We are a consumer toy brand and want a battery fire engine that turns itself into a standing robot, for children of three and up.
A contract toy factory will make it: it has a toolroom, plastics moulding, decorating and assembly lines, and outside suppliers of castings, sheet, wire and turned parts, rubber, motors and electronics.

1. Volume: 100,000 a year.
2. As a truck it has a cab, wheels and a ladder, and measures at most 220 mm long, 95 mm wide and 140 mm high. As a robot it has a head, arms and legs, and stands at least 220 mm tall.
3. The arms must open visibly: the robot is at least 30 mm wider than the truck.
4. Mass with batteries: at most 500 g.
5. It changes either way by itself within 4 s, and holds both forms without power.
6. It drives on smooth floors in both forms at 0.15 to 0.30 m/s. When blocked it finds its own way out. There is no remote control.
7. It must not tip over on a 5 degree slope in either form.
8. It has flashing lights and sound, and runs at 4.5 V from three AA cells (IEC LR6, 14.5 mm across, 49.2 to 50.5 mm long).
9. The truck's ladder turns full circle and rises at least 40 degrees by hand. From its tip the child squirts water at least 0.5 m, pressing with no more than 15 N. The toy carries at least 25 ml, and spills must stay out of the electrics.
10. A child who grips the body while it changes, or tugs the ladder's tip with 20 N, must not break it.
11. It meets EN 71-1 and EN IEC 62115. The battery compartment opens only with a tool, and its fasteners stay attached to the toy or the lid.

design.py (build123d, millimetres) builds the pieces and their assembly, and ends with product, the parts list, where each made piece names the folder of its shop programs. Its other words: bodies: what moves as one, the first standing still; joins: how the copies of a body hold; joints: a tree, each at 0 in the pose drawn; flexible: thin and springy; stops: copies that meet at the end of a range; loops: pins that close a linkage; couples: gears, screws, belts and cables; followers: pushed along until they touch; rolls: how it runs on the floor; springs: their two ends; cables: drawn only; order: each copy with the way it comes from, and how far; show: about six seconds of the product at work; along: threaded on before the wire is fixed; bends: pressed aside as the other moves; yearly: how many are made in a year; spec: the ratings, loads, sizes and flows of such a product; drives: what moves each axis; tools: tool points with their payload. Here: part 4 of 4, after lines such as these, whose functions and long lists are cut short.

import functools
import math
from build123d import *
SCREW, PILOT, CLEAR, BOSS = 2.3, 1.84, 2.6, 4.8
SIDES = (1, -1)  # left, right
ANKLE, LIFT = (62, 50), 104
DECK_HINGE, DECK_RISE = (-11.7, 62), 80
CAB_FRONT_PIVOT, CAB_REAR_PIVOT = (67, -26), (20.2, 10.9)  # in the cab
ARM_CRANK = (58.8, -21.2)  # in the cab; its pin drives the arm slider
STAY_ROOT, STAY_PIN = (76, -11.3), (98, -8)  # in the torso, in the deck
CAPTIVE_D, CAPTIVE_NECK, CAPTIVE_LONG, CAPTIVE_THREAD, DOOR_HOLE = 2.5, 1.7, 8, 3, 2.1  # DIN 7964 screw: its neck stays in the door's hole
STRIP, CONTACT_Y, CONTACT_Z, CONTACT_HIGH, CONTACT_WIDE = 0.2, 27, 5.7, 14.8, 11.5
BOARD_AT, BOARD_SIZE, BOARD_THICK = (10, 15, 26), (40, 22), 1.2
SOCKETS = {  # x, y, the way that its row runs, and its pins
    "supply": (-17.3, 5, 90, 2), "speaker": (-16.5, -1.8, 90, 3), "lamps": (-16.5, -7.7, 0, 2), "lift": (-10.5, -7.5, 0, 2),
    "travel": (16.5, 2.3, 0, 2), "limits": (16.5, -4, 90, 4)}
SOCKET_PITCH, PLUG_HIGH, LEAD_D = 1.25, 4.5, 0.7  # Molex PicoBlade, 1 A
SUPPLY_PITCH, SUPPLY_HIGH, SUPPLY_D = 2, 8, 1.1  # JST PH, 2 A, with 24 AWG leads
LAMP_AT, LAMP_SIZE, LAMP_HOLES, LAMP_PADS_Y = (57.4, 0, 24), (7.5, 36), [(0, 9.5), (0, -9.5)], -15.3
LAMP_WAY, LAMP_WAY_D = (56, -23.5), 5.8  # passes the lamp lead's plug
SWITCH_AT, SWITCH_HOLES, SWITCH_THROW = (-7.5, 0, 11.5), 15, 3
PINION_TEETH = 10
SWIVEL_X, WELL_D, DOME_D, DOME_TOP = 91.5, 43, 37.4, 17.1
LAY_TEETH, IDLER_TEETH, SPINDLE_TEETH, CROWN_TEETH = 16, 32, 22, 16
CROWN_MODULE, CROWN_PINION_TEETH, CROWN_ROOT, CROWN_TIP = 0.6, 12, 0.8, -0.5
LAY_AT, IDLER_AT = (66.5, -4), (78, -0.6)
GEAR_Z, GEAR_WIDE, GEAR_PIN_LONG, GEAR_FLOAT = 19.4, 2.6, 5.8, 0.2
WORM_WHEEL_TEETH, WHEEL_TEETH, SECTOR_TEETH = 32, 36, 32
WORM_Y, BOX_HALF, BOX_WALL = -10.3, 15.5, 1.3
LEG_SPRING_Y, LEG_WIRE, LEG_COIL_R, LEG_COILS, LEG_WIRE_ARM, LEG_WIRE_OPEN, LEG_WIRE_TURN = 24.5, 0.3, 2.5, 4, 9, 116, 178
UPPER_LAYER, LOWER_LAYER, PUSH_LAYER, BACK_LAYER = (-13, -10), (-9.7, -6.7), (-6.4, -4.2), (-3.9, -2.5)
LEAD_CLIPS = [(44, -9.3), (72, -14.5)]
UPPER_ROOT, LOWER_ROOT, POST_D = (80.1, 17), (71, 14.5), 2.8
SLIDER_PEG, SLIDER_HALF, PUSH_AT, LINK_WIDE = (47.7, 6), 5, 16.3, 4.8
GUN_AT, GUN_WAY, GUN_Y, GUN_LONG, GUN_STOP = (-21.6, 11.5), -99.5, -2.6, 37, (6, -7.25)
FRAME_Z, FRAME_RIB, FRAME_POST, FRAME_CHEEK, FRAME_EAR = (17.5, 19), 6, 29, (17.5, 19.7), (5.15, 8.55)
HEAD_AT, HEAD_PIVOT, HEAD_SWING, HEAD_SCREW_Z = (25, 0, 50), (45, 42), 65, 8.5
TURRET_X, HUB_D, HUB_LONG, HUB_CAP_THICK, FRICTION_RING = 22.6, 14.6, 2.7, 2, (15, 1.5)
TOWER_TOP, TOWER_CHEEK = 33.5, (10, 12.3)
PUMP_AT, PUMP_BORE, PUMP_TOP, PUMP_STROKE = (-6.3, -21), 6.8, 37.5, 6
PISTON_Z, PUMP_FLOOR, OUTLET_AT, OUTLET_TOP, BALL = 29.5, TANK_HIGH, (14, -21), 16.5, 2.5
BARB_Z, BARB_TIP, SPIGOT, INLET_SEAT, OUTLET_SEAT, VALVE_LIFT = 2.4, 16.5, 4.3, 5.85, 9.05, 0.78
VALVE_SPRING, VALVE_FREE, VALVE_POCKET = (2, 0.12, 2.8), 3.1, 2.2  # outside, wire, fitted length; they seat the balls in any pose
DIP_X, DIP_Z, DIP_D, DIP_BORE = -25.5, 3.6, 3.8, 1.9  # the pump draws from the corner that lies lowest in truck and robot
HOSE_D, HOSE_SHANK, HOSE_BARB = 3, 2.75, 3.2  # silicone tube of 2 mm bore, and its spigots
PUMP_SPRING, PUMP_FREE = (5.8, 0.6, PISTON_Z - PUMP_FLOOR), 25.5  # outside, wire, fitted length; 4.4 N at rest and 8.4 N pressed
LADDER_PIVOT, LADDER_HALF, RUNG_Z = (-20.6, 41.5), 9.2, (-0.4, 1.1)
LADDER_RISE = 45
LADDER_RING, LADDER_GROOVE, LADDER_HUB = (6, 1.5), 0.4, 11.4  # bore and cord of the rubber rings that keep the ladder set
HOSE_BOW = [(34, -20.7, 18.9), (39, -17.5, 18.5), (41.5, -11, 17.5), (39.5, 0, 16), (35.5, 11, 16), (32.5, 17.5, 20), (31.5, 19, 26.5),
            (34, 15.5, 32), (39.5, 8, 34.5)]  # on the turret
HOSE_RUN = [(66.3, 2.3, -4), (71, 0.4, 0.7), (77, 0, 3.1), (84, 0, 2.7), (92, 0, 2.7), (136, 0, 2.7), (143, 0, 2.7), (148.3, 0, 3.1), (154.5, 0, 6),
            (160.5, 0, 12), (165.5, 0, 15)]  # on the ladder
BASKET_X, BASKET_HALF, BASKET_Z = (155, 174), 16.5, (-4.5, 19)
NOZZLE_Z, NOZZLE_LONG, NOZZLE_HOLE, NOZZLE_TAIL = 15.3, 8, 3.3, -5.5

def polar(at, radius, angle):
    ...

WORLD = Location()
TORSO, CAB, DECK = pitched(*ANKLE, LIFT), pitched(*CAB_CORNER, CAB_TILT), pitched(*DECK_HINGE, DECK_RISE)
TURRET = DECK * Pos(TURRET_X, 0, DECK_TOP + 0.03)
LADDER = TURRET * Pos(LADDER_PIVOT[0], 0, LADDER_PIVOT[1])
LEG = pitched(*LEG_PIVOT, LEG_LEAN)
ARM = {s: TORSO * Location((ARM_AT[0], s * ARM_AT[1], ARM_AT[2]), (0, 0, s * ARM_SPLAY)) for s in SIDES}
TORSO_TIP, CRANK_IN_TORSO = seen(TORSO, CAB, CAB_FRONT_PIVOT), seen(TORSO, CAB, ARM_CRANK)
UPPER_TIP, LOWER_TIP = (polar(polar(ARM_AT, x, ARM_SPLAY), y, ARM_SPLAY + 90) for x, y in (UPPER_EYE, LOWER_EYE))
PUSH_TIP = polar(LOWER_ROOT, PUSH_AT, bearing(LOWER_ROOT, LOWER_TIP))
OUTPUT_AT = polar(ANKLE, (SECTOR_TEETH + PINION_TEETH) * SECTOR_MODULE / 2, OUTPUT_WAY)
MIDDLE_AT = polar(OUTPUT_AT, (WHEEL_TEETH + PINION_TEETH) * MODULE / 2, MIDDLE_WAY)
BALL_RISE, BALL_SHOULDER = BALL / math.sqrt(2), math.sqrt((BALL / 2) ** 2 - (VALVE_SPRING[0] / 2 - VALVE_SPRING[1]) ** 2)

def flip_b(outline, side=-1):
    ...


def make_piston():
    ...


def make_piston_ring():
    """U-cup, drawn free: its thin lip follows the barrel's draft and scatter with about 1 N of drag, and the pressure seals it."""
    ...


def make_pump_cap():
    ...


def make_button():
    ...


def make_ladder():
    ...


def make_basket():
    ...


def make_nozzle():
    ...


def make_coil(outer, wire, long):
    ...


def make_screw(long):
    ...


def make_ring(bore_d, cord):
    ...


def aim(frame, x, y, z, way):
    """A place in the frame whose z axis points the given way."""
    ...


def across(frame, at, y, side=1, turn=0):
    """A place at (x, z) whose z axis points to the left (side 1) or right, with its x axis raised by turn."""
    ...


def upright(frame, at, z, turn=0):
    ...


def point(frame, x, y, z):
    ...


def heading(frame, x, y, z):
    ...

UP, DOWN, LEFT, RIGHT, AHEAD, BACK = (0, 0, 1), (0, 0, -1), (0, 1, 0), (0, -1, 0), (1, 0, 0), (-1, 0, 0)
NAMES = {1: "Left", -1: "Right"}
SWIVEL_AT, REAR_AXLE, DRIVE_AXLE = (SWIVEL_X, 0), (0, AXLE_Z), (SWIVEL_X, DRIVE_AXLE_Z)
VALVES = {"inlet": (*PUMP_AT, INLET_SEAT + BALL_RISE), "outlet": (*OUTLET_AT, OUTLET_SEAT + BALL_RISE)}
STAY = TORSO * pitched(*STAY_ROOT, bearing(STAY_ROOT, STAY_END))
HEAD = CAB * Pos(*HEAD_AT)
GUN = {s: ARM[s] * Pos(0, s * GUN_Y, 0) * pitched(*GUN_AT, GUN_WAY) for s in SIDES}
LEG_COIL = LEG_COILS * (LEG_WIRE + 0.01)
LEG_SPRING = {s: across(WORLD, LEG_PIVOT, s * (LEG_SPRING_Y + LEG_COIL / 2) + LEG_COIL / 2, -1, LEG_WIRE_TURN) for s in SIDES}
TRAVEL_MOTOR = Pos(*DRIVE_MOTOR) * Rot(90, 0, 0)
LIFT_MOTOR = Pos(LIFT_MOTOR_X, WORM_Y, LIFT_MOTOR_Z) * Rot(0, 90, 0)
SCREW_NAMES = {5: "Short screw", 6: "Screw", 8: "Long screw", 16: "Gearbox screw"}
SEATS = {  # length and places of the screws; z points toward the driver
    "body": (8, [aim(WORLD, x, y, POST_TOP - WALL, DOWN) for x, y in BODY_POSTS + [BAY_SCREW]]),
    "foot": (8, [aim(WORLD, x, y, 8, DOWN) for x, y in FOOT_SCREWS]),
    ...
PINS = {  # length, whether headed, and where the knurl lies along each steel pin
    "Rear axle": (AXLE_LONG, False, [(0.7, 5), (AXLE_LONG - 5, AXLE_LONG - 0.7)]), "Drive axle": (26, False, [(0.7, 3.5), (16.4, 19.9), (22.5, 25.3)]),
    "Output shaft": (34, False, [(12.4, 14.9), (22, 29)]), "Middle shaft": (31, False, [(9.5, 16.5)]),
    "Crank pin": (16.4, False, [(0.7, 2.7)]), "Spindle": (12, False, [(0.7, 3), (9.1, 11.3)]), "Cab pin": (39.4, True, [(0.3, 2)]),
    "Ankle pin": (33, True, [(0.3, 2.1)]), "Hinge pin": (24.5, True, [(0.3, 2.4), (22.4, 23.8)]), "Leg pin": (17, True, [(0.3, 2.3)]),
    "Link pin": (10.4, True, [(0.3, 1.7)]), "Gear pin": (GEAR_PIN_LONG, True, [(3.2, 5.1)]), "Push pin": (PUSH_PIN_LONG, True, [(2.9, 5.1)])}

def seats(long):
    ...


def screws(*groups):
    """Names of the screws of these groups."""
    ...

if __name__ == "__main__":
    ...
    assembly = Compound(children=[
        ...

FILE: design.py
        upright(TURRET, PUMP_AT, PUMP_FLOOR) * make_coil(*PUMP_SPRING),  # Pump spring-1
        upright(TURRET, PUMP_AT, PISTON_Z) * make_piston(),  # Piston-1
        upright(TURRET, PUMP_AT, PISTON_Z) * make_piston_ring(),  # Piston ring-1
        upright(TURRET, PUMP_AT, PUMP_TOP) * make_pump_cap(),  # Pump cap-1
        upright(TURRET, PUMP_AT, PUMP_TOP + 1.2 + PUMP_STROKE) * make_button(),  # Button-1
        LADDER * make_ladder(),  # Ladder-1
        *[across(LADDER, (0, 0), s * (LADDER_HALF - LADDER_GROOVE + TOWER_CHEEK[0]) / 2) * make_ring(*LADDER_RING) for s in SIDES],  # Ladder ring
        LADDER * make_basket(),  # Basket-1
        aim(LADDER, BASKET_X[1] - 0.05, 0, NOZZLE_Z, AHEAD) * make_nozzle(),  # Nozzle-1
        *[place * make_screw(5) for place in seats(5)],  # Short screw
        *[place * make_screw(6) for place in seats(6)],  # Screw
        *[place * make_screw(8) for place in seats(8)],  # Long screw
        *[place * make_screw(16) for place in seats(16)],  # Gearbox screw
    ])


# ---- The product
RED, BLACK, GREY, WHITE, YELLOW = "#dc1f26 plastic", "#16171a plastic", "#868c8e plastic", "#eeeae0 plastic", "#dcc629 plastic"
MOULDED = {
    ("ABS", RED): ["Rear body", "Foot plate", "Left leg", "Right leg", "Chest", "Left arm panel", "Right arm panel", "Cab", "Face", "Skull", "Deck",
                   "Hinge leaf", "Piston", "Button"],
    ("ABS", BLACK): ["Cell door", "Right gearbox half", "Left gearbox half", "Torso front", "Torso back", "Left arm plate", "Right arm plate", "Gun",
                     "Grille", "Bumper step", "Cab frame", "Neck", "Deck bracket", "Rear wheel", "Cage cover", "Drive hub"],
    ("ABS", GREY): ["Tank", "Tank floor", "Hub cap", "Valve plate", "Pump cap", "Ladder", "Basket", "Nozzle"],
    ("ABS", "#c9cacc plastic"): ["Left locker", "Right locker"],
    ("ABS", "chrome"): ["Wheel face"],
    ("ABS", YELLOW): ["Outlet elbow"],
    ("acetal (POM)", BLACK): ["Cage", "Ankle", "Slider", "Stay", "Upper link", "Lower link", "Push link", "Worm wheel", "Middle gear", "Clutch gear", "Output pinion"],
    ("acetal (POM)", WHITE): ["Lay gear", "Idler", "Spindle gear", "Spindle pinion", "Crown wheel", "Collar"],
    ("PA6", WHITE): ["Worm"],
    ("PS", "#5a3a38 plastic"): ["Windscreen", "Side window"],
    ("TPE", "black rubber"): ["Drive tyre", "Piston ring"],
    ("TPE", BLACK): ["Stack"],
    ("TPE", YELLOW): ["Filler plug"]}


def made(name, material, finish, **more):
    return {name: {"folder": name.lower().replace(" ", "_"), "material": material, "finish": finish, **more}}


def hinge(name, on, moves, frame, at, axis=RIGHT, **more):
    return {"name": name, "type": "hinge", "on": on, "moves": moves, "at": point(frame, *at), "axis": heading(frame, *axis), **more}


def mid(at):
    return at[0], 0, at[1]


def put(names, frame, way, travel, **more):
    return {"put": [names] if isinstance(names, str) else names, "from": heading(frame, *way), "travel": travel, **more}


def built(name, first, *steps):
    return {"group": name, "steps": [{"put": first}, *steps]}


def pair(name):
    return [f"{name}-1", f"{name}-2"]


def drive_in(group, travel=25):
    return put(screws(group), SEATS[group][1][0], UP, travel)


def of(side, name):
    """The copy on that side of a piece that both sides share."""
    return f"{name}-{1 if side > 0 else 2}"


def arm_pins(side):
    return [f"Link pin-{k + 1 - side}" for k in (1, 2)]


def on(body, frame, *points):
    return [(body, Vector(point(frame, *p))) for p in points]


def cable(d, finish, stations):
    """A cable through (body, point) stations, running smoothly from each to the next."""
    legs = [(b - a).normalized() for (_, a), (_, b) in zip(stations, stations[1:])]
    ways = [(before + after).normalized() for before, after in zip(legs[:1] + legs, legs + legs[-1:])]
    return {"d": d, "finish": finish, "through": [[body, [round(v, 2) for v in at], [round(v, 3) for v in way]] for (body, at), way in zip(stations, ways)]}


def plug(socket, pin=None):
    """The points at which a lead stands on a socket of the main board and leaves its plug."""
    x, y, turn, pins = SOCKETS[socket]
    pitch, high = (SUPPLY_PITCH, SUPPLY_HIGH) if socket == "supply" else (SOCKET_PITCH, PLUG_HIGH)
    at = polar((x, y), 0 if pin is None else (pin - (pins + 1) / 2) * pitch, turn)
    return on("pedestal", Pos(*BOARD_AT), (*at, BOARD_THICK), (*at, BOARD_THICK + high))


def harness(socket, colours, route, pitch=SOCKET_PITCH):
    """Leads side by side from a socket along one route; the outer two stand on its end pins."""
    at_plug = SOCKET_PITCH * (SOCKETS[socket][3] - 1) / (len(colours) - 1)
    stations, side, sides = plug(socket) + route, Vector(*polar((0, 0), 1, SOCKETS[socket][2])), []
    for _, _, way in cable(LEAD_D, "", stations)["through"]:
        side = (side - Vector(way) * side.dot(Vector(way))).normalized()
        sides.append(side * (at_plug if len(sides) < 2 else pitch))
    return [cable(LEAD_D, f"{colour} plastic", [(body, at + side * (k - (len(colours) - 1) / 2)) for (body, at), side in zip(stations, sides)])
            for k, colour in enumerate(colours)]


def fixed(*points):
    return on("pedestal", WORLD, *points)


def outward(side):
    return 0, side, 0


product = {
    "name": "Self-transforming fire truck robot",
    "yearly": 100000,
    "pieces": {
        **{name: entry for (material, finish), names in MOULDED.items() for piece in names for name, entry in made(piece, material, finish).items()},
        **made("Chassis", "ABS", BLACK, set=True),
        **{name: entry for pin in PINS for name, entry in made(pin, "cold-heading steel C10C", "nickel").items()},
        **made("Bridge contact", "stainless spring steel 301", "nickel", flexible=True),
        **made("Terminal contact", "stainless spring steel 301", "nickel", flexible=True),
        **made("Leg spring", "spring steel", "steel", flexible=True),
        **made("Clutch spring", "spring steel", "steel"),
        **made("Pump spring", "stainless steel 304", "stainless steel"),
        **made("Valve spring", "stainless steel 304", "stainless steel"),
        **made("Main board", "FR4", "green"),
        **made("Lamp board", "FR4", "green"),
        **{name: {"bought": f"TAPPING {SCREW}x{long}"} for long, name in SCREW_NAMES.items()},
        "Door screw": {"bought": f"captive screw DIN 7964 M{CAPTIVE_D}x{CAPTIVE_LONG}, pan head, cross recess", "material": "steel", "finish": "zinc steel", "grams": 0.4,
                       "threads": [{"male": True, "d": CAPTIVE_D, "pitch": 0.45, "from": [0, 0, CAPTIVE_THREAD - CAPTIVE_LONG], "to": [0, 0, -CAPTIVE_LONG]}]},
        "Door nut": {"bought": f"ISO4032 M{CAPTIVE_D}"},
        "Washer": {"bought": "ISO7089 M2.5"},
        "Cell": {"bought": "CELL AA", "grams": 23},
        "Valve ball": {"bought": f"BALL {BALL}", "material": "stainless steel 304"},
        "Ladder ring": {"bought": "ORING {}x{}".format(*LADDER_RING), "material": "rubber NBR"},
        "Friction ring": {"bought": "ORING {}x{}".format(*FRICTION_RING), "material": "silicone"},
        "Motor": {"bought": "brushed DC motor, 130 size, knurled shaft, with 100 nF suppressor, 4.5 V 0.25 A", "material": "steel", "finish": "zinc steel", "grams": 16},
        "Motor shaft": {"bought": "brushed DC motor, 130 size, knurled shaft, with 100 nF suppressor, 4.5 V 0.25 A", "material": "steel", "finish": "steel", "grams": 0.8},
        "Switch": {"bought": "slide switch SPDT, 6 V 3 A", "material": "steel", "finish": "zinc steel", "grams": 0.9},
        "Switch knob": {"bought": "slide switch SPDT, 6 V 3 A", "material": "PA6", "finish": BLACK, "grams": 0.1},
        "Limit switch": {"bought": "leaf switch, 16 V 0.5 A, 1.5 mm travel", "material": "PA6", "finish": BLACK, "grams": 0.3, "flexible": True},  # only its leaves bend
        "Speaker": {"bought": "speaker 27 mm, 32 ohm 0.5 W", "material": "steel", "finish": "zinc steel", "grams": 5}},
    "bodies": {
        "pedestal": ["Chassis-1"],
        "knob": ["Switch knob-1"],
        "rear axle": ["Rear axle-1", "Rear wheel-1", "Rear wheel-2", "Wheel face-1", "Wheel face-2"],
        "travel rotor": ["Motor shaft-1", "Worm-1"],
        "lay gear": ["Lay gear-1"],
        "idler": ["Idler-1"],
        "spindle": ["Spindle-1", "Spindle gear-1", "Spindle pinion-1"],
        "cage": ["Cage-1", "Cage cover-1", *screws("cage")],
        "drive axle": ["Drive axle-1", "Crown wheel-1", "Drive hub-1", "Drive hub-2", "Drive tyre-1", "Drive tyre-2"],
        "lift rotor": ["Motor shaft-2", "Worm-2"],
        "worm wheel": ["Worm wheel-1"],
        "middle shaft": ["Middle shaft-1", "Middle gear-1"],
        # The clutch gear runs loose on this shaft and drives it through sprung dogs, which slip at 0.3 N m on the lift; one body here
        "output shaft": ["Output shaft-1", "Output pinion-1", "Clutch gear-1", "Collar-1", "Clutch spring-1"],
        "torso": ["Torso front-1", "Torso back-1", "Ankle-1", "Chest-1", "Hinge pin-2", *screws("tang", "back", "chest")],
        "slider": ["Slider-1"],
        "stay": ["Stay-1"],
        "cab": ["Cab frame-1", "Cab-1", "Windscreen-1", "Side window-1", "Side window-2", "Grille-1", "Bumper step-1", "Stack-1", "Stack-2", "Lamp board-1",
                "Crank pin-1", "Cab pin-1", "Cab pin-2", *screws("cab", "lamp")],
        "head": ["Neck-1", "Face-1", "Skull-1", *screws("head")],
        "deck": ["Deck-1", "Hinge leaf-1", "Deck bracket-1", "Link pin-5", *screws("leaf", "bracket")],
        "turret": ["Tank-1", "Tank floor-1", "Hub cap-1", "Friction ring-1", "Valve plate-1", "Outlet elbow-1", "Filler plug-1",
                   "Pump spring-1", *pair("Valve spring"), "Pump cap-1", "Hinge pin-3", *screws("turret")],
        "plunger": ["Piston-1", "Piston ring-1", "Button-1"],
        "inlet ball": ["Valve ball-1"],
        "outlet ball": ["Valve ball-2"],
        "ladder": ["Ladder-1", "Basket-1", "Nozzle-1", *pair("Ladder ring")],
        **{f"{NAMES[s]} {body}".lower(): copies for s in SIDES for body, copies in {
            "upper link": [of(s, "Upper link")], "lower link": [of(s, "Lower link"), of(s, "Push pin")], "push link": [of(s, "Push link")],
            "arm": [f"{NAMES[s]} arm plate-1", f"{NAMES[s]} arm panel-1", f"Wheel face-{3 if s > 0 else 4}", of(s, "Washer"), *arm_pins(s),
                    *screws(NAMES[s] + " arm", NAMES[s] + " gun")],
            "gun": [of(s, "Gun")], "leg": [f"{NAMES[s]} leg-1"]}.items()}},
    "joins": [
        *[[a, b, "press"] for a, b in [
            ("Rear axle-1", "Rear wheel-1"), ("Rear axle-1", "Rear wheel-2"), ("Motor shaft-1", "Worm-1"), ("Motor shaft-2", "Worm-2"),
            ("Gear pin-1", "Chassis-1"), ("Gear pin-2", "Chassis-1"), ("Spindle-1", "Spindle gear-1"), ("Spindle-1", "Spindle pinion-1"),
            ("Drive axle-1", "Crown wheel-1"), ("Drive axle-1", "Drive hub-1"), ("Drive axle-1", "Drive hub-2"), ("Drive hub-1", "Drive tyre-1"),
            ("Drive hub-2", "Drive tyre-2"), ("Output shaft-1", "Output pinion-1"), ("Output shaft-1", "Collar-1"), ("Middle shaft-1", "Middle gear-1"),
            ("Ankle pin-1", "Left gearbox half-1"), ("Leg pin-1", "Foot plate-1"), ("Leg pin-2", "Foot plate-1"), ("Hinge pin-1", "Rear body-1"),
            ("Hinge pin-2", "Torso front-1"), ("Hinge pin-3", "Tank-1"), ("Crank pin-1", "Cab frame-1"), ("Cab pin-1", "Cab frame-1"), ("Cab pin-2", "Cab frame-1"),
            *zip(pair("Push pin"), pair("Lower link")),
            ("Link pin-5", "Deck bracket-1"), ("Filler plug-1", "Tank-1"), *[(pin, f"{NAMES[s]} arm plate-1") for s in SIDES for pin in arm_pins(s)]]],
        *[[a, b, "glue"] for a, b in [
            ("Left locker-1", "Rear body-1"), ("Right locker-1", "Rear body-1"), ("Speaker-1", "Chassis-1"), ("Windscreen-1", "Cab-1"), ("Side window-1", "Cab-1"),
            ("Side window-2", "Cab-1"), ("Grille-1", "Cab-1"), ("Bumper step-1", "Cab-1"), ("Valve plate-1", "Tank-1"), ("Tank floor-1", "Tank-1"),
            ("Outlet elbow-1", "Tank-1"), ("Pump cap-1", "Tank-1"), ("Basket-1", "Ladder-1"), ("Nozzle-1", "Basket-1"), ("Piston-1", "Button-1"),
            ("Wheel face-1", "Rear wheel-1"), ("Wheel face-2", "Rear wheel-2"), ("Wheel face-3", "Left arm panel-1"),
            ("Wheel face-4", "Right arm panel-1")]],
        *[[stack, "Cab-1", "snap"] for stack in pair("Stack")],
        ["Chassis-1", "Door nut-1", "stake"]],
    "joints": [
        hinge("lift", "pedestal", "torso", WORLD, mid(ANKLE), range=[-LIFT, 0]),
        # The hinges of cab, deck, stay and arms don't turn all round: the loops set their travel
        hinge("cab", "torso", "cab", CAB, mid(CAB_FRONT_PIVOT)),
        hinge("deck", "pedestal", "deck", WORLD, mid(DECK_HINGE)),
        hinge("stay", "torso", "stay", TORSO, mid(STAY_ROOT)),
        hinge("neck", "cab", "head", CAB, mid(HEAD_PIVOT), range=[0, HEAD_SWING]),
        {"name": "slider", "type": "slide", "on": "torso", "moves": "slider", "at": point(TORSO, *mid(CRANK_IN_TORSO)), "axis": heading(TORSO, *AHEAD)},
        *[joint for s in SIDES for side in [NAMES[s].lower()] for joint in (
            hinge(f"{side} upper link", "torso", f"{side} upper link", TORSO, (*flip_b([UPPER_ROOT], s)[0], UPPER_LAYER[0]), UP),
            hinge(f"{side} lower link", "torso", f"{side} lower link", TORSO, (*flip_b([LOWER_ROOT], s)[0], LOWER_LAYER[0]), UP),
            hinge(f"{side} push link", "slider", f"{side} push link", TORSO, (*flip_b([SLIDER_PEG], s)[0], PUSH_LAYER[0]), UP),
            hinge(f"{side} arm", f"{side} lower link", f"{side} arm", TORSO, (*flip_b([LOWER_TIP], s)[0], LOWER_LAYER[0]), UP),
            hinge(f"{side} gun", f"{side} arm", f"{side} gun", GUN[s], (0, 0, 0), range=[0, 100]),
            hinge(f"{side} leg", "pedestal", f"{side} leg", LEG, (0, s * 20, 0), range=[-102, 0]))],
        hinge("turret", "deck", "turret", TURRET, (0, 0, 0), UP, after={"lift": -LIFT, "ladder": LADDER_RISE}, holds_by=["Friction ring-1", "Deck-1"]),
        hinge("ladder", "turret", "ladder", LADDER, (0, 0, 0), range=[0, LADDER_RISE], holds_by=["Ladder ring-1", "Tank-1"]),
        {"name": "plunger", "type": "slide", "on": "turret", "moves": "plunger", "at": point(TURRET, *PUMP_AT, PISTON_Z), "axis": heading(TURRET, *DOWN), "range": [0, PUMP_STROKE]},
        *[{"name": f"{name} valve", "type": "slide", "on": "turret", "moves": f"{name} ball", "at": point(TURRET, *at), "axis": heading(TURRET, *UP),
           "range": [0, VALVE_LIFT]} for name, at in VALVES.items()],
        {"name": "switch", "type": "slide", "on": "pedestal", "moves": "knob", "at": list(SWITCH_AT), "axis": list(RIGHT), "range": [0, SWITCH_THROW]},
        hinge("rear wheels", "pedestal", "rear axle", WORLD, mid(REAR_AXLE), LEFT),
        hinge("swivel", "pedestal", "cage", WORLD, (*SWIVEL_AT, DOME_TOP), UP),
        hinge("drive wheels", "cage", "drive axle", WORLD, mid(DRIVE_AXLE), LEFT),
        hinge("spindle", "pedestal", "spindle", WORLD, (*SWIVEL_AT, DOME_TOP), UP),
        hinge("idler", "pedestal", "idler", WORLD, (*IDLER_AT, GEAR_Z), UP),
        hinge("lay gear", "pedestal", "lay gear", WORLD, (*LAY_AT, GEAR_Z), UP),
        hinge("travel rotor", "pedestal", "travel rotor", TRAVEL_MOTOR, (0, 0, 0), UP),
        hinge("output shaft", "pedestal", "output shaft", WORLD, mid(OUTPUT_AT)),
        hinge("middle shaft", "pedestal", "middle shaft", WORLD, mid(MIDDLE_AT)),
        hinge("worm wheel", "pedestal", "worm wheel", WORLD, (OUTPUT_AT[0], WORM_Y, OUTPUT_AT[1])),
        hinge("lift rotor", "pedestal", "lift rotor", LIFT_MOTOR, (0, 0, 0), UP)],
    "loops": [
        {"between": ["cab", "deck"], "at": point(CAB, *mid(CAB_REAR_PIVOT)), "axis": list(RIGHT)},
        {"between": ["stay", "deck"], "type": "slot", "at": point(DECK, *mid(STAY_PIN)), "axis": list(RIGHT), "along": heading(STAY, *AHEAD)},
        {"between": ["slider", "cab"], "type": "slot", "at": point(CAB, *mid(ARM_CRANK)), "axis": list(RIGHT), "along": heading(TORSO, *UP)},
        *[{"between": [f"{NAMES[s]} {a}".lower(), f"{NAMES[s]} {b}".lower()], "at": point(TORSO, at[0], s * at[1], layer[0]), "axis": heading(TORSO, *UP)}
          for s in SIDES for a, b, at, layer in (("push link", "lower link", PUSH_TIP, PUSH_LAYER), ("upper link", "arm", UPPER_TIP, UPPER_LAYER))]],
    "couples": [
        {"follows": "output shaft", "drive": "lift", "ratio": -SECTOR_TEETH / PINION_TEETH, "between": ["Output pinion-1", "Ankle-1"]},
        {"follows": "middle shaft", "drive": "output shaft", "ratio": -WHEEL_TEETH / PINION_TEETH, "between": ["Middle gear-1", "Clutch gear-1"]},
        {"follows": "worm wheel", "drive": "middle shaft", "ratio": -WHEEL_TEETH / PINION_TEETH, "between": ["Worm wheel-1", "Middle gear-1"]},
        {"follows": "lift rotor", "drive": "worm wheel", "ratio": -WORM_WHEEL_TEETH, "between": ["Worm-2", "Worm wheel-1"]},
        # A differential: when the wheels are blocked, the spindle turns the whole cage. Only the wheels' share is coupled here
        {"follows": "spindle", "drive": "drive wheels", "ratio": -CROWN_TEETH / CROWN_PINION_TEETH, "between": ["Spindle pinion-1", "Crown wheel-1"]},
        {"follows": "idler", "drive": "spindle", "ratio": -SPINDLE_TEETH / IDLER_TEETH, "between": ["Idler-1", "Spindle gear-1"]},
        {"follows": "lay gear", "drive": "idler", "ratio": -IDLER_TEETH / LAY_TEETH, "between": ["Lay gear-1", "Idler-1"]},
        {"follows": "travel rotor", "drive": "lay gear", "ratio": -LAY_TEETH, "between": ["Worm-1", "Lay gear-1"]}],
    "followers": [
        {"joint": "neck", "between": ["Neck-1", "Deck bracket-1"], "toward": 1},
        *[{"joint": f"{NAMES[s]} leg".lower(), "between": [f"{NAMES[s]} leg-1", "Chest-1"], "toward": 1} for s in SIDES],
        *[{"joint": f"{NAMES[s]} gun".lower(), "between": [of(s, "Gun"), "Foot plate-1"], "toward": -1} for s in SIDES]],
    "stops": [
        {"joint": "lift", "at": 0, "between": ["Ankle-1", "Left gearbox half-1"]},
        {"joint": "plunger", "at": 0, "between": ["Piston-1", "Pump cap-1"]},
        {"joint": "plunger", "at": PUMP_STROKE, "between": ["Button-1", "Pump cap-1"]},
        {"joint": "inlet valve", "at": 0, "between": ["Valve ball-1", "Valve plate-1"]},
        {"joint": "inlet valve", "at": VALVE_LIFT, "between": ["Valve ball-1", "Tank-1"]},
        {"joint": "outlet valve", "at": 0, "between": ["Valve ball-2", "Tank-1"]},
        {"joint": "outlet valve", "at": VALVE_LIFT, "between": ["Valve ball-2", "Outlet elbow-1"]},
        {"joint": "neck", "at": 0, "between": ["Neck-1", "Cab frame-1"]},
        {"joint": "ladder", "at": 0, "between": ["Ladder-1", "Tank-1"]},
        {"joint": "ladder", "at": LADDER_RISE, "between": ["Ladder-1", "Tank-1"]},
        *[{"joint": "switch", "at": at, "between": ["Switch knob-1", "Switch-1"]} for at in (0, SWITCH_THROW)]],
    "springs": [
        {"copy": "Pump spring-1", "from": ["turret", point(TURRET, *PUMP_AT, PUMP_FLOOR)], "to": ["plunger", point(TURRET, *PUMP_AT, PISTON_Z)]},
        *[{"copy": copy, "from": ["turret", point(TURRET, x, y, z + BALL_SHOULDER + VALVE_SPRING[2])], "to": [f"{name} ball", point(TURRET, x, y, z + BALL_SHOULDER)]}
          for copy, (name, (x, y, z)) in zip(pair("Valve spring"), VALVES.items())],
        *[{"copy": of(s, "Leg spring"), "from": ["pedestal", point(LEG_SPRING[s] * Rot(0, 0, 180 - LEG_WIRE_OPEN), LEG_COIL_R, LEG_WIRE_ARM, LEG_COIL)],
           "to": [f"{NAMES[s]} leg".lower(), point(LEG_SPRING[s], LEG_COIL_R, -LEG_WIRE_ARM, 0)]} for s in SIDES]],
    "bends": [["Limit switch-1", "Ankle-1"], ["Limit switch-2", "Ankle-1"]],
    "rolls": {"along": list(AHEAD), "driven_by": "drive wheels",
              "wheels": [["drive wheels", "Drive tyre-1"], ["drive wheels", "Drive tyre-2"], ["rear wheels", "Rear wheel-1"], ["rear wheels", "Rear wheel-2"]]},
    "drives": [  # the motors give 0.8 mN m at 9000 rpm, and each train passes on a quarter; the clutch caps the lift's peak
        {"joint": "lift", "by": ["Motor-2", "Motor shaft-2"], "rated": 0.25, "peak": 0.3, "speed": 40},
        {"joint": "drive wheels", "by": ["Motor-1", "Motor shaft-1"], "rated": 0.006, "peak": 0.024, "speed": 1840}],
    "tools": [{"on": "Nozzle-1", "at": point(LADDER, BASKET_X[1] + NOZZLE_LONG, 0, NOZZLE_Z), "payload_kg": 0},
              *[{"on": of(s, "Gun"), "at": point(GUN[s], GUN_LONG, 0, 0), "payload_kg": 0} for s in SIDES]],

    # One rail: 4.5 V from three AA cells, 0.6 A running and 2 A with both motors stalled, through 24 AWG leads, the 3 A slide switch, the 2 A supply socket,
    # the polarity guard Q11 and the 1.1 A resettable fuse F1.
    # Travel motor: a bridge of AO3400A and AO3401A, 4 A, on the travel socket. Lift motor: a second such bridge, on the lift socket.
    # Each motor draws 1 A when stalled, which trips the resettable fuse that feeds its bridge (F2, F3: they hold 0.35 A and trip at 0.7 A).
    # Limit switches: two inputs of the ATtiny1614, on the limits socket; they close 10 degrees before the ends, and the motor runs on for 0.25 s.
    # Speaker: transistor Q9, on the speaker socket, the only one with three pins; its middle pin is unused, so no other lead can take its place.
    # Cab lamps: transistor Q10, 20 mA, on the lamps socket and up the torso. The slide switch cuts both drives.
    "cables": [
        cable(SUPPLY_D, "red plastic", fixed((10.5, STRIP / 2 - CONTACT_Y, 25), (6, -26.2, 25), (-3, -17, 25), (-7, -6.5, 25.5), (-7.5, -1.4, 24), (-7.5, 0, 20.5), (-7.5, 0, 19))),
        cable(SUPPLY_D, "red plastic", plug("supply", 1) + fixed((-7.6, 17.5, 38.7), (-8.5, 13, 40), (-9.3, 8, 36), (-9.3, 5, 29), (-7.8, 3.2, 22.5), (-7.5, 3, 20.5), (-7.5, 3, 19))),
        cable(SUPPLY_D, "black plastic", plug("supply", 2) + fixed((-6, 21.6, 38.5), (-1.5, 24, 39.5), (8, 27, 36), (25, 28, 29), (35, 27.3, 25.3), (39.5, CONTACT_Y - STRIP / 2, 25))),
        *harness("speaker", ["yellow", "yellow"], fixed((-9, 13.3, 34.2), (-12, 9, 34), (-11.8, 4.5, 33.3), (-14, 1.5, 32.8), (-15.3, 1.3, 32.8))),
        *harness("travel", ["red", "blue"], fixed((27, 20, 34.2), (33, 26.5, 33), (46, 27.5, 31.5), (55.5, 29.8, 29.3), (59, 29, 28.3), (59.5, 27.3, 28))),
        *harness("lift", ["red", "blue"], fixed((-0.5, 4.8, 34.2), (0, 0.5, 31.5), (2.5, -2.2, 27.3), (7, -2.6, 26), (10, -2.9, 26.1), (12.3, -3.2, 26.3)), 0.9),
        *harness("limits", ["white", "black", "orange", "black"], fixed((29.2, 11, 34.1), (34, 11, 33.1), (40, 11, 32.9), (55, 11, 32.9), (60.3, 8.5, 33.1),
                                                                         (62.3, 3.5, 33.7), (65.5, 0.2, 34.3), (67.1, 0, 34.4)), 0.9),
        *harness("lamps", ["green", "green"],
                 fixed((-6.5, 4.8, 34.2), (-5, -6, 32), (0, -20, 29.5), (10, -24.8, 28.7), (44, -25, 28), (51, -20.3, 28), (56.5, -17.2, 29.3), (60.3, -16.6, 33.5),
                       (60.8, -16.6, 38), (60.3, -17.3, 44))
                 + on("torso", TORSO, (7, -17.3, 1.5), (20, -14, -1), *[(x + dx, y, -1.7) for x, y in LEAD_CLIPS for dx in (-8, -3, 3)],
                      (82, -14.3, -1.3), (88.5, -13.5, -2.5), (94, -12.6, -12), (101, -14.5, -19))
                 + on("cab", CAB, (61, -17, -12), (57, -23, 8), (*LAMP_WAY, FRAME_Z[1]), (*LAMP_WAY, 29), (56.5, -19.5, 33.5),
                      *[(LAMP_AT[0], LAMP_PADS_Y, LAMP_AT[2] + BOARD_THICK + z) for z in (PLUG_HIGH, 0)]), 0.8),
        # The silicone hose is clipped along the ladder. Its free bow under the ladder's left side opens as the ladder rises
        cable(HOSE_D, "clear", on("turret", TURRET, (OUTLET_AT[0] + BARB_TIP, OUTLET_AT[1], OUTLET_TOP + BARB_Z), *HOSE_BOW)
              + on("ladder", LADDER, *HOSE_RUN, (BASKET_X[1] - 0.05 + NOZZLE_TAIL, 0, NOZZLE_Z)))],
    "order": [  # leads and hose are fitted with the pieces at their ends, but have no steps here
        built("travel motor", ["Motor-1", "Motor shaft-1"], put("Worm-1", TRAVEL_MOTOR, UP, 10)),
        built("lift motor", ["Motor-2", "Motor shaft-2"], put("Worm-2", LIFT_MOTOR, UP, 10)),
        built("spindle", ["Spindle-1"], put("Spindle pinion-1", WORLD, DOWN, 5)),
        *[built(of(s, "drive wheel"), [of(s, "Drive hub")], put(of(s, "Drive tyre"), WORLD, outward(s), 6)) for s in SIDES],
        built("drive axle", ["Drive axle-1"], put("Crown wheel-1", WORLD, LEFT, 14), *[put(of(s, "@drive wheel"), WORLD, outward(s), 6) for s in SIDES]),
        built("cage", ["Cage-1"], put("@spindle", WORLD, DOWN, 22)),
        built("middle shaft", ["Middle shaft-1"], put("Middle gear-1", WORLD, LEFT, 24)),
        built("output shaft", ["Output shaft-1"], put("Output pinion-1", WORLD, LEFT, 12), put("Clutch gear-1", WORLD, RIGHT, 24), put("Clutch spring-1", WORLD, RIGHT, 22),
              put("Collar-1", WORLD, RIGHT, 18)),
        built("gearbox", ["Right gearbox half-1"], *[put(name, WORLD, LEFT, 40) for name in (
            "@lift motor", "Worm wheel-1", "@middle shaft", "@output shaft", "Limit switch-2", "Limit switch-1", "Ankle-1", "Left gearbox half-1")],
              drive_in("halves"), drive_in("nose"), put("Ankle pin-1", WORLD, LEFT, 36)),
        *[built(of(s, "rear wheel"), [of(s, "Rear wheel")], put(of(s, "Wheel face"), WORLD, outward(s), 6)) for s in SIDES],
        built("piston", ["Piston-1"], put("Piston ring-1", TURRET, DOWN, 5), put("Pump cap-1", TURRET, UP, 16), put("Button-1", TURRET, UP, 5)),
        built("valve plate", ["Valve plate-1"], put("Valve ball-1", TURRET, UP, 8), put("Valve spring-1", TURRET, UP, 5)),
        built("ladder", ["Ladder-1"], put("Basket-1", LADDER, AHEAD, 6), put("Nozzle-1", LADDER, AHEAD, 8),
              *[put(of(s, "Ladder ring"), LADDER, outward(s), 3) for s in SIDES]),
        built("turret", ["Tank-1"], put("@valve plate", TURRET, DOWN, 12), put("Tank floor-1", TURRET, DOWN, 6), put("Valve ball-2", TURRET, UP, 12),
              put("Valve spring-2", TURRET, UP, 10), put("Outlet elbow-1", TURRET, UP, 25), put("Filler plug-1", TURRET, UP, 10), put("Pump spring-1", TURRET, UP, 30), put("@piston", TURRET, UP, 10),
              put("@ladder", TURRET, UP, 20), put("Hinge pin-3", TURRET, RIGHT, 28)),
        built("deck", ["Deck-1"], put("Deck bracket-1", DECK, DOWN, 50), drive_in("bracket"), put("@turret", DECK, UP, 8), put("Friction ring-1", DECK, DOWN, 12),
              put("Hub cap-1", DECK, DOWN, 12), drive_in("turret")),
        built("rear body", ["Rear body-1"], put("Left locker-1", WORLD, LEFT, 10), put("Right locker-1", WORLD, RIGHT, 10), put("Hinge leaf-1", WORLD, UP, 10),
              put("Hinge pin-1", WORLD, RIGHT, 28), put("@deck", DECK, UP, 20), drive_in("leaf")),
        *[built(of(s, "lower link"), [of(s, "Lower link")], put(of(s, "Push link"), TORSO, UP, 5), put(of(s, "Push pin"), TORSO, UP, 8)) for s in SIDES],
        built("torso", ["Torso front-1"], put("Chest-1", TORSO, DOWN, 15), drive_in("chest"), put("Stay-1", TORSO, UP, 15), put(pair("Upper link"), TORSO, UP, 15),
              put("Slider-1", STAY, AHEAD, 80), *[put(of(s, "@lower link"), TORSO, UP, 15) for s in SIDES], put("Torso back-1", TORSO, UP, 70), drive_in("back")),
        built("head", ["Neck-1"], put("Face-1", HEAD, AHEAD, 30), put("Skull-1", HEAD, BACK, 15), drive_in("head")),
        built("cab frame", ["Cab frame-1"], put("Lamp board-1", CAB, UP, 25), drive_in("lamp"), put("Crank pin-1", CAB, RIGHT, 20), put("@head", CAB, UP, 15),
              put("Cab pin-2", CAB, RIGHT, 42)),
        built("cab", ["Cab-1"], put("Windscreen-1", CAB, BACK, 8), *[put(of(s, "Side window"), CAB, outward(-s), 2.5) for s in SIDES], put("Grille-1", CAB, AHEAD, 6),
              put("Bumper step-1", CAB, AHEAD, 6), put(pair("Stack"), CAB, BACK, 8)),
        *[built(f"{NAMES[s]} arm", [f"{NAMES[s]} arm plate-1"], put(f"{NAMES[s]} arm panel-1", ARM[s], outward(s), 15), drive_in(NAMES[s] + " arm"),
                put(f"Wheel face-{3 if s > 0 else 4}", ARM[s], outward(s), 6), put(of(s, "Gun"), ARM[s], outward(-s), 10), put(of(s, "Washer"), ARM[s], outward(-s), 6),
                drive_in(NAMES[s] + " gun")) for s in SIDES],
        *[built(of(s, "leg"), [f"{NAMES[s]} leg-1"],
                put(of(s, "Leg spring"), WORLD, outward(s), 6, turn={"at": point(LEG, 0, 0, 0), "axis": list(LEFT), "angle": 20})) for s in SIDES],
        {"put": ["Chassis-1"]}, put("Door nut-1", WORLD, UP, 10), put(["Switch-1", "Switch knob-1"], WORLD, UP, 25), drive_in("switch"), put("Speaker-1", WORLD, UP, 25),
        put(pair("Bridge contact") + pair("Terminal contact"), WORLD, DOWN, 25), put("Main board-1", WORLD, UP, 10), drive_in("board"),
        # the spindle gear is pressed on against an anvil under the spindle, while the cage is still open
        put("@cage", WORLD, DOWN, 25), put("Spindle gear-1", WORLD, UP, 6), put("@drive axle", WORLD, DOWN, 15), put("Cage cover-1", WORLD, DOWN, 8), drive_in("cage"),
        put("Idler-1", WORLD, UP, 6), put("@travel motor", WORLD, UP, 35),
        put("Lay gear-1", WORLD, UP, 6), put(pair("Gear pin"), WORLD, UP, 10), put("Foot plate-1", WORLD, UP, 40), drive_in("foot"),
        put("@gearbox", WORLD, UP, 25), drive_in("gearbox"), put("@torso", TORSO, DOWN, 70), drive_in("tang"),
        {"put": ["@rear body"], "path": [[0, 0, 3], [-100, 0, 0]]}, drive_in("body"), put("Link pin-5", WORLD, LEFT, 40),
        put("Rear axle-1", WORLD, LEFT, 70), *[put(of(s, "@rear wheel"), WORLD, outward(s), 12) for s in SIDES],
        put("@cab frame", TORSO, DOWN, 60), put("Hinge pin-2", WORLD, RIGHT, 28), put("Cab pin-1", WORLD, RIGHT, 42), put("@cab", CAB, UP, 100), drive_in("cab"),
        *[put(of(s, "@leg"), WORLD, AHEAD, 40) for s in SIDES], *[put(of(s, "Leg pin"), WORLD, outward(s), 20) for s in SIDES],
        *[step for s in SIDES for step in (put(f"@{NAMES[s]} arm", ARM[s], outward(s), 20), put(arm_pins(s), TORSO, UP, 14))],
        *[put(f"Cell-{k}", WORLD, DOWN, 20) for k in (1, 2, 3)], {"put": ["Cell door-1"], "path": [[-2.3, 0, 0], [0, 0, -10]]}, put("Door screw-1", WORLD, DOWN, 12)],
    "show": [
        {"move": {"drive wheels": 360}, "light": True, "seconds": 0.4},
        {"move": {"lift": -LIFT, "swivel": 180}, "seconds": 2.6},
        {"move": {"ladder": LADDER_RISE, "drive wheels": 720}, "seconds": 0.4},
        {"move": {"turret": -60, "plunger": PUMP_STROKE}, "seconds": 0.4},
        {"move": {"turret": 0, "plunger": 0}, "seconds": 0.4},
        {"move": {"ladder": 0}, "seconds": 0.3},
        {"move": {"lift": 0, "swivel": 360}, "seconds": 2.6}],
    "spec": {"grams": 390, "volts": 4.5,
             "flows": [{"of": "water", "bar": 1, "bore": 0.4, "in": point(TURRET, DIP_X + 1, PUMP_AT[1], DIP_Z), "out": point(TURRET, OUTLET_AT[0] + BARB_TIP - 1, OUTLET_AT[1], OUTLET_TOP + BARB_Z),
                        "open": {f"{name} valve": VALVE_LIFT for name in VALVES}, "shut": {f"{name} valve": 0 for name in VALVES}}]}}
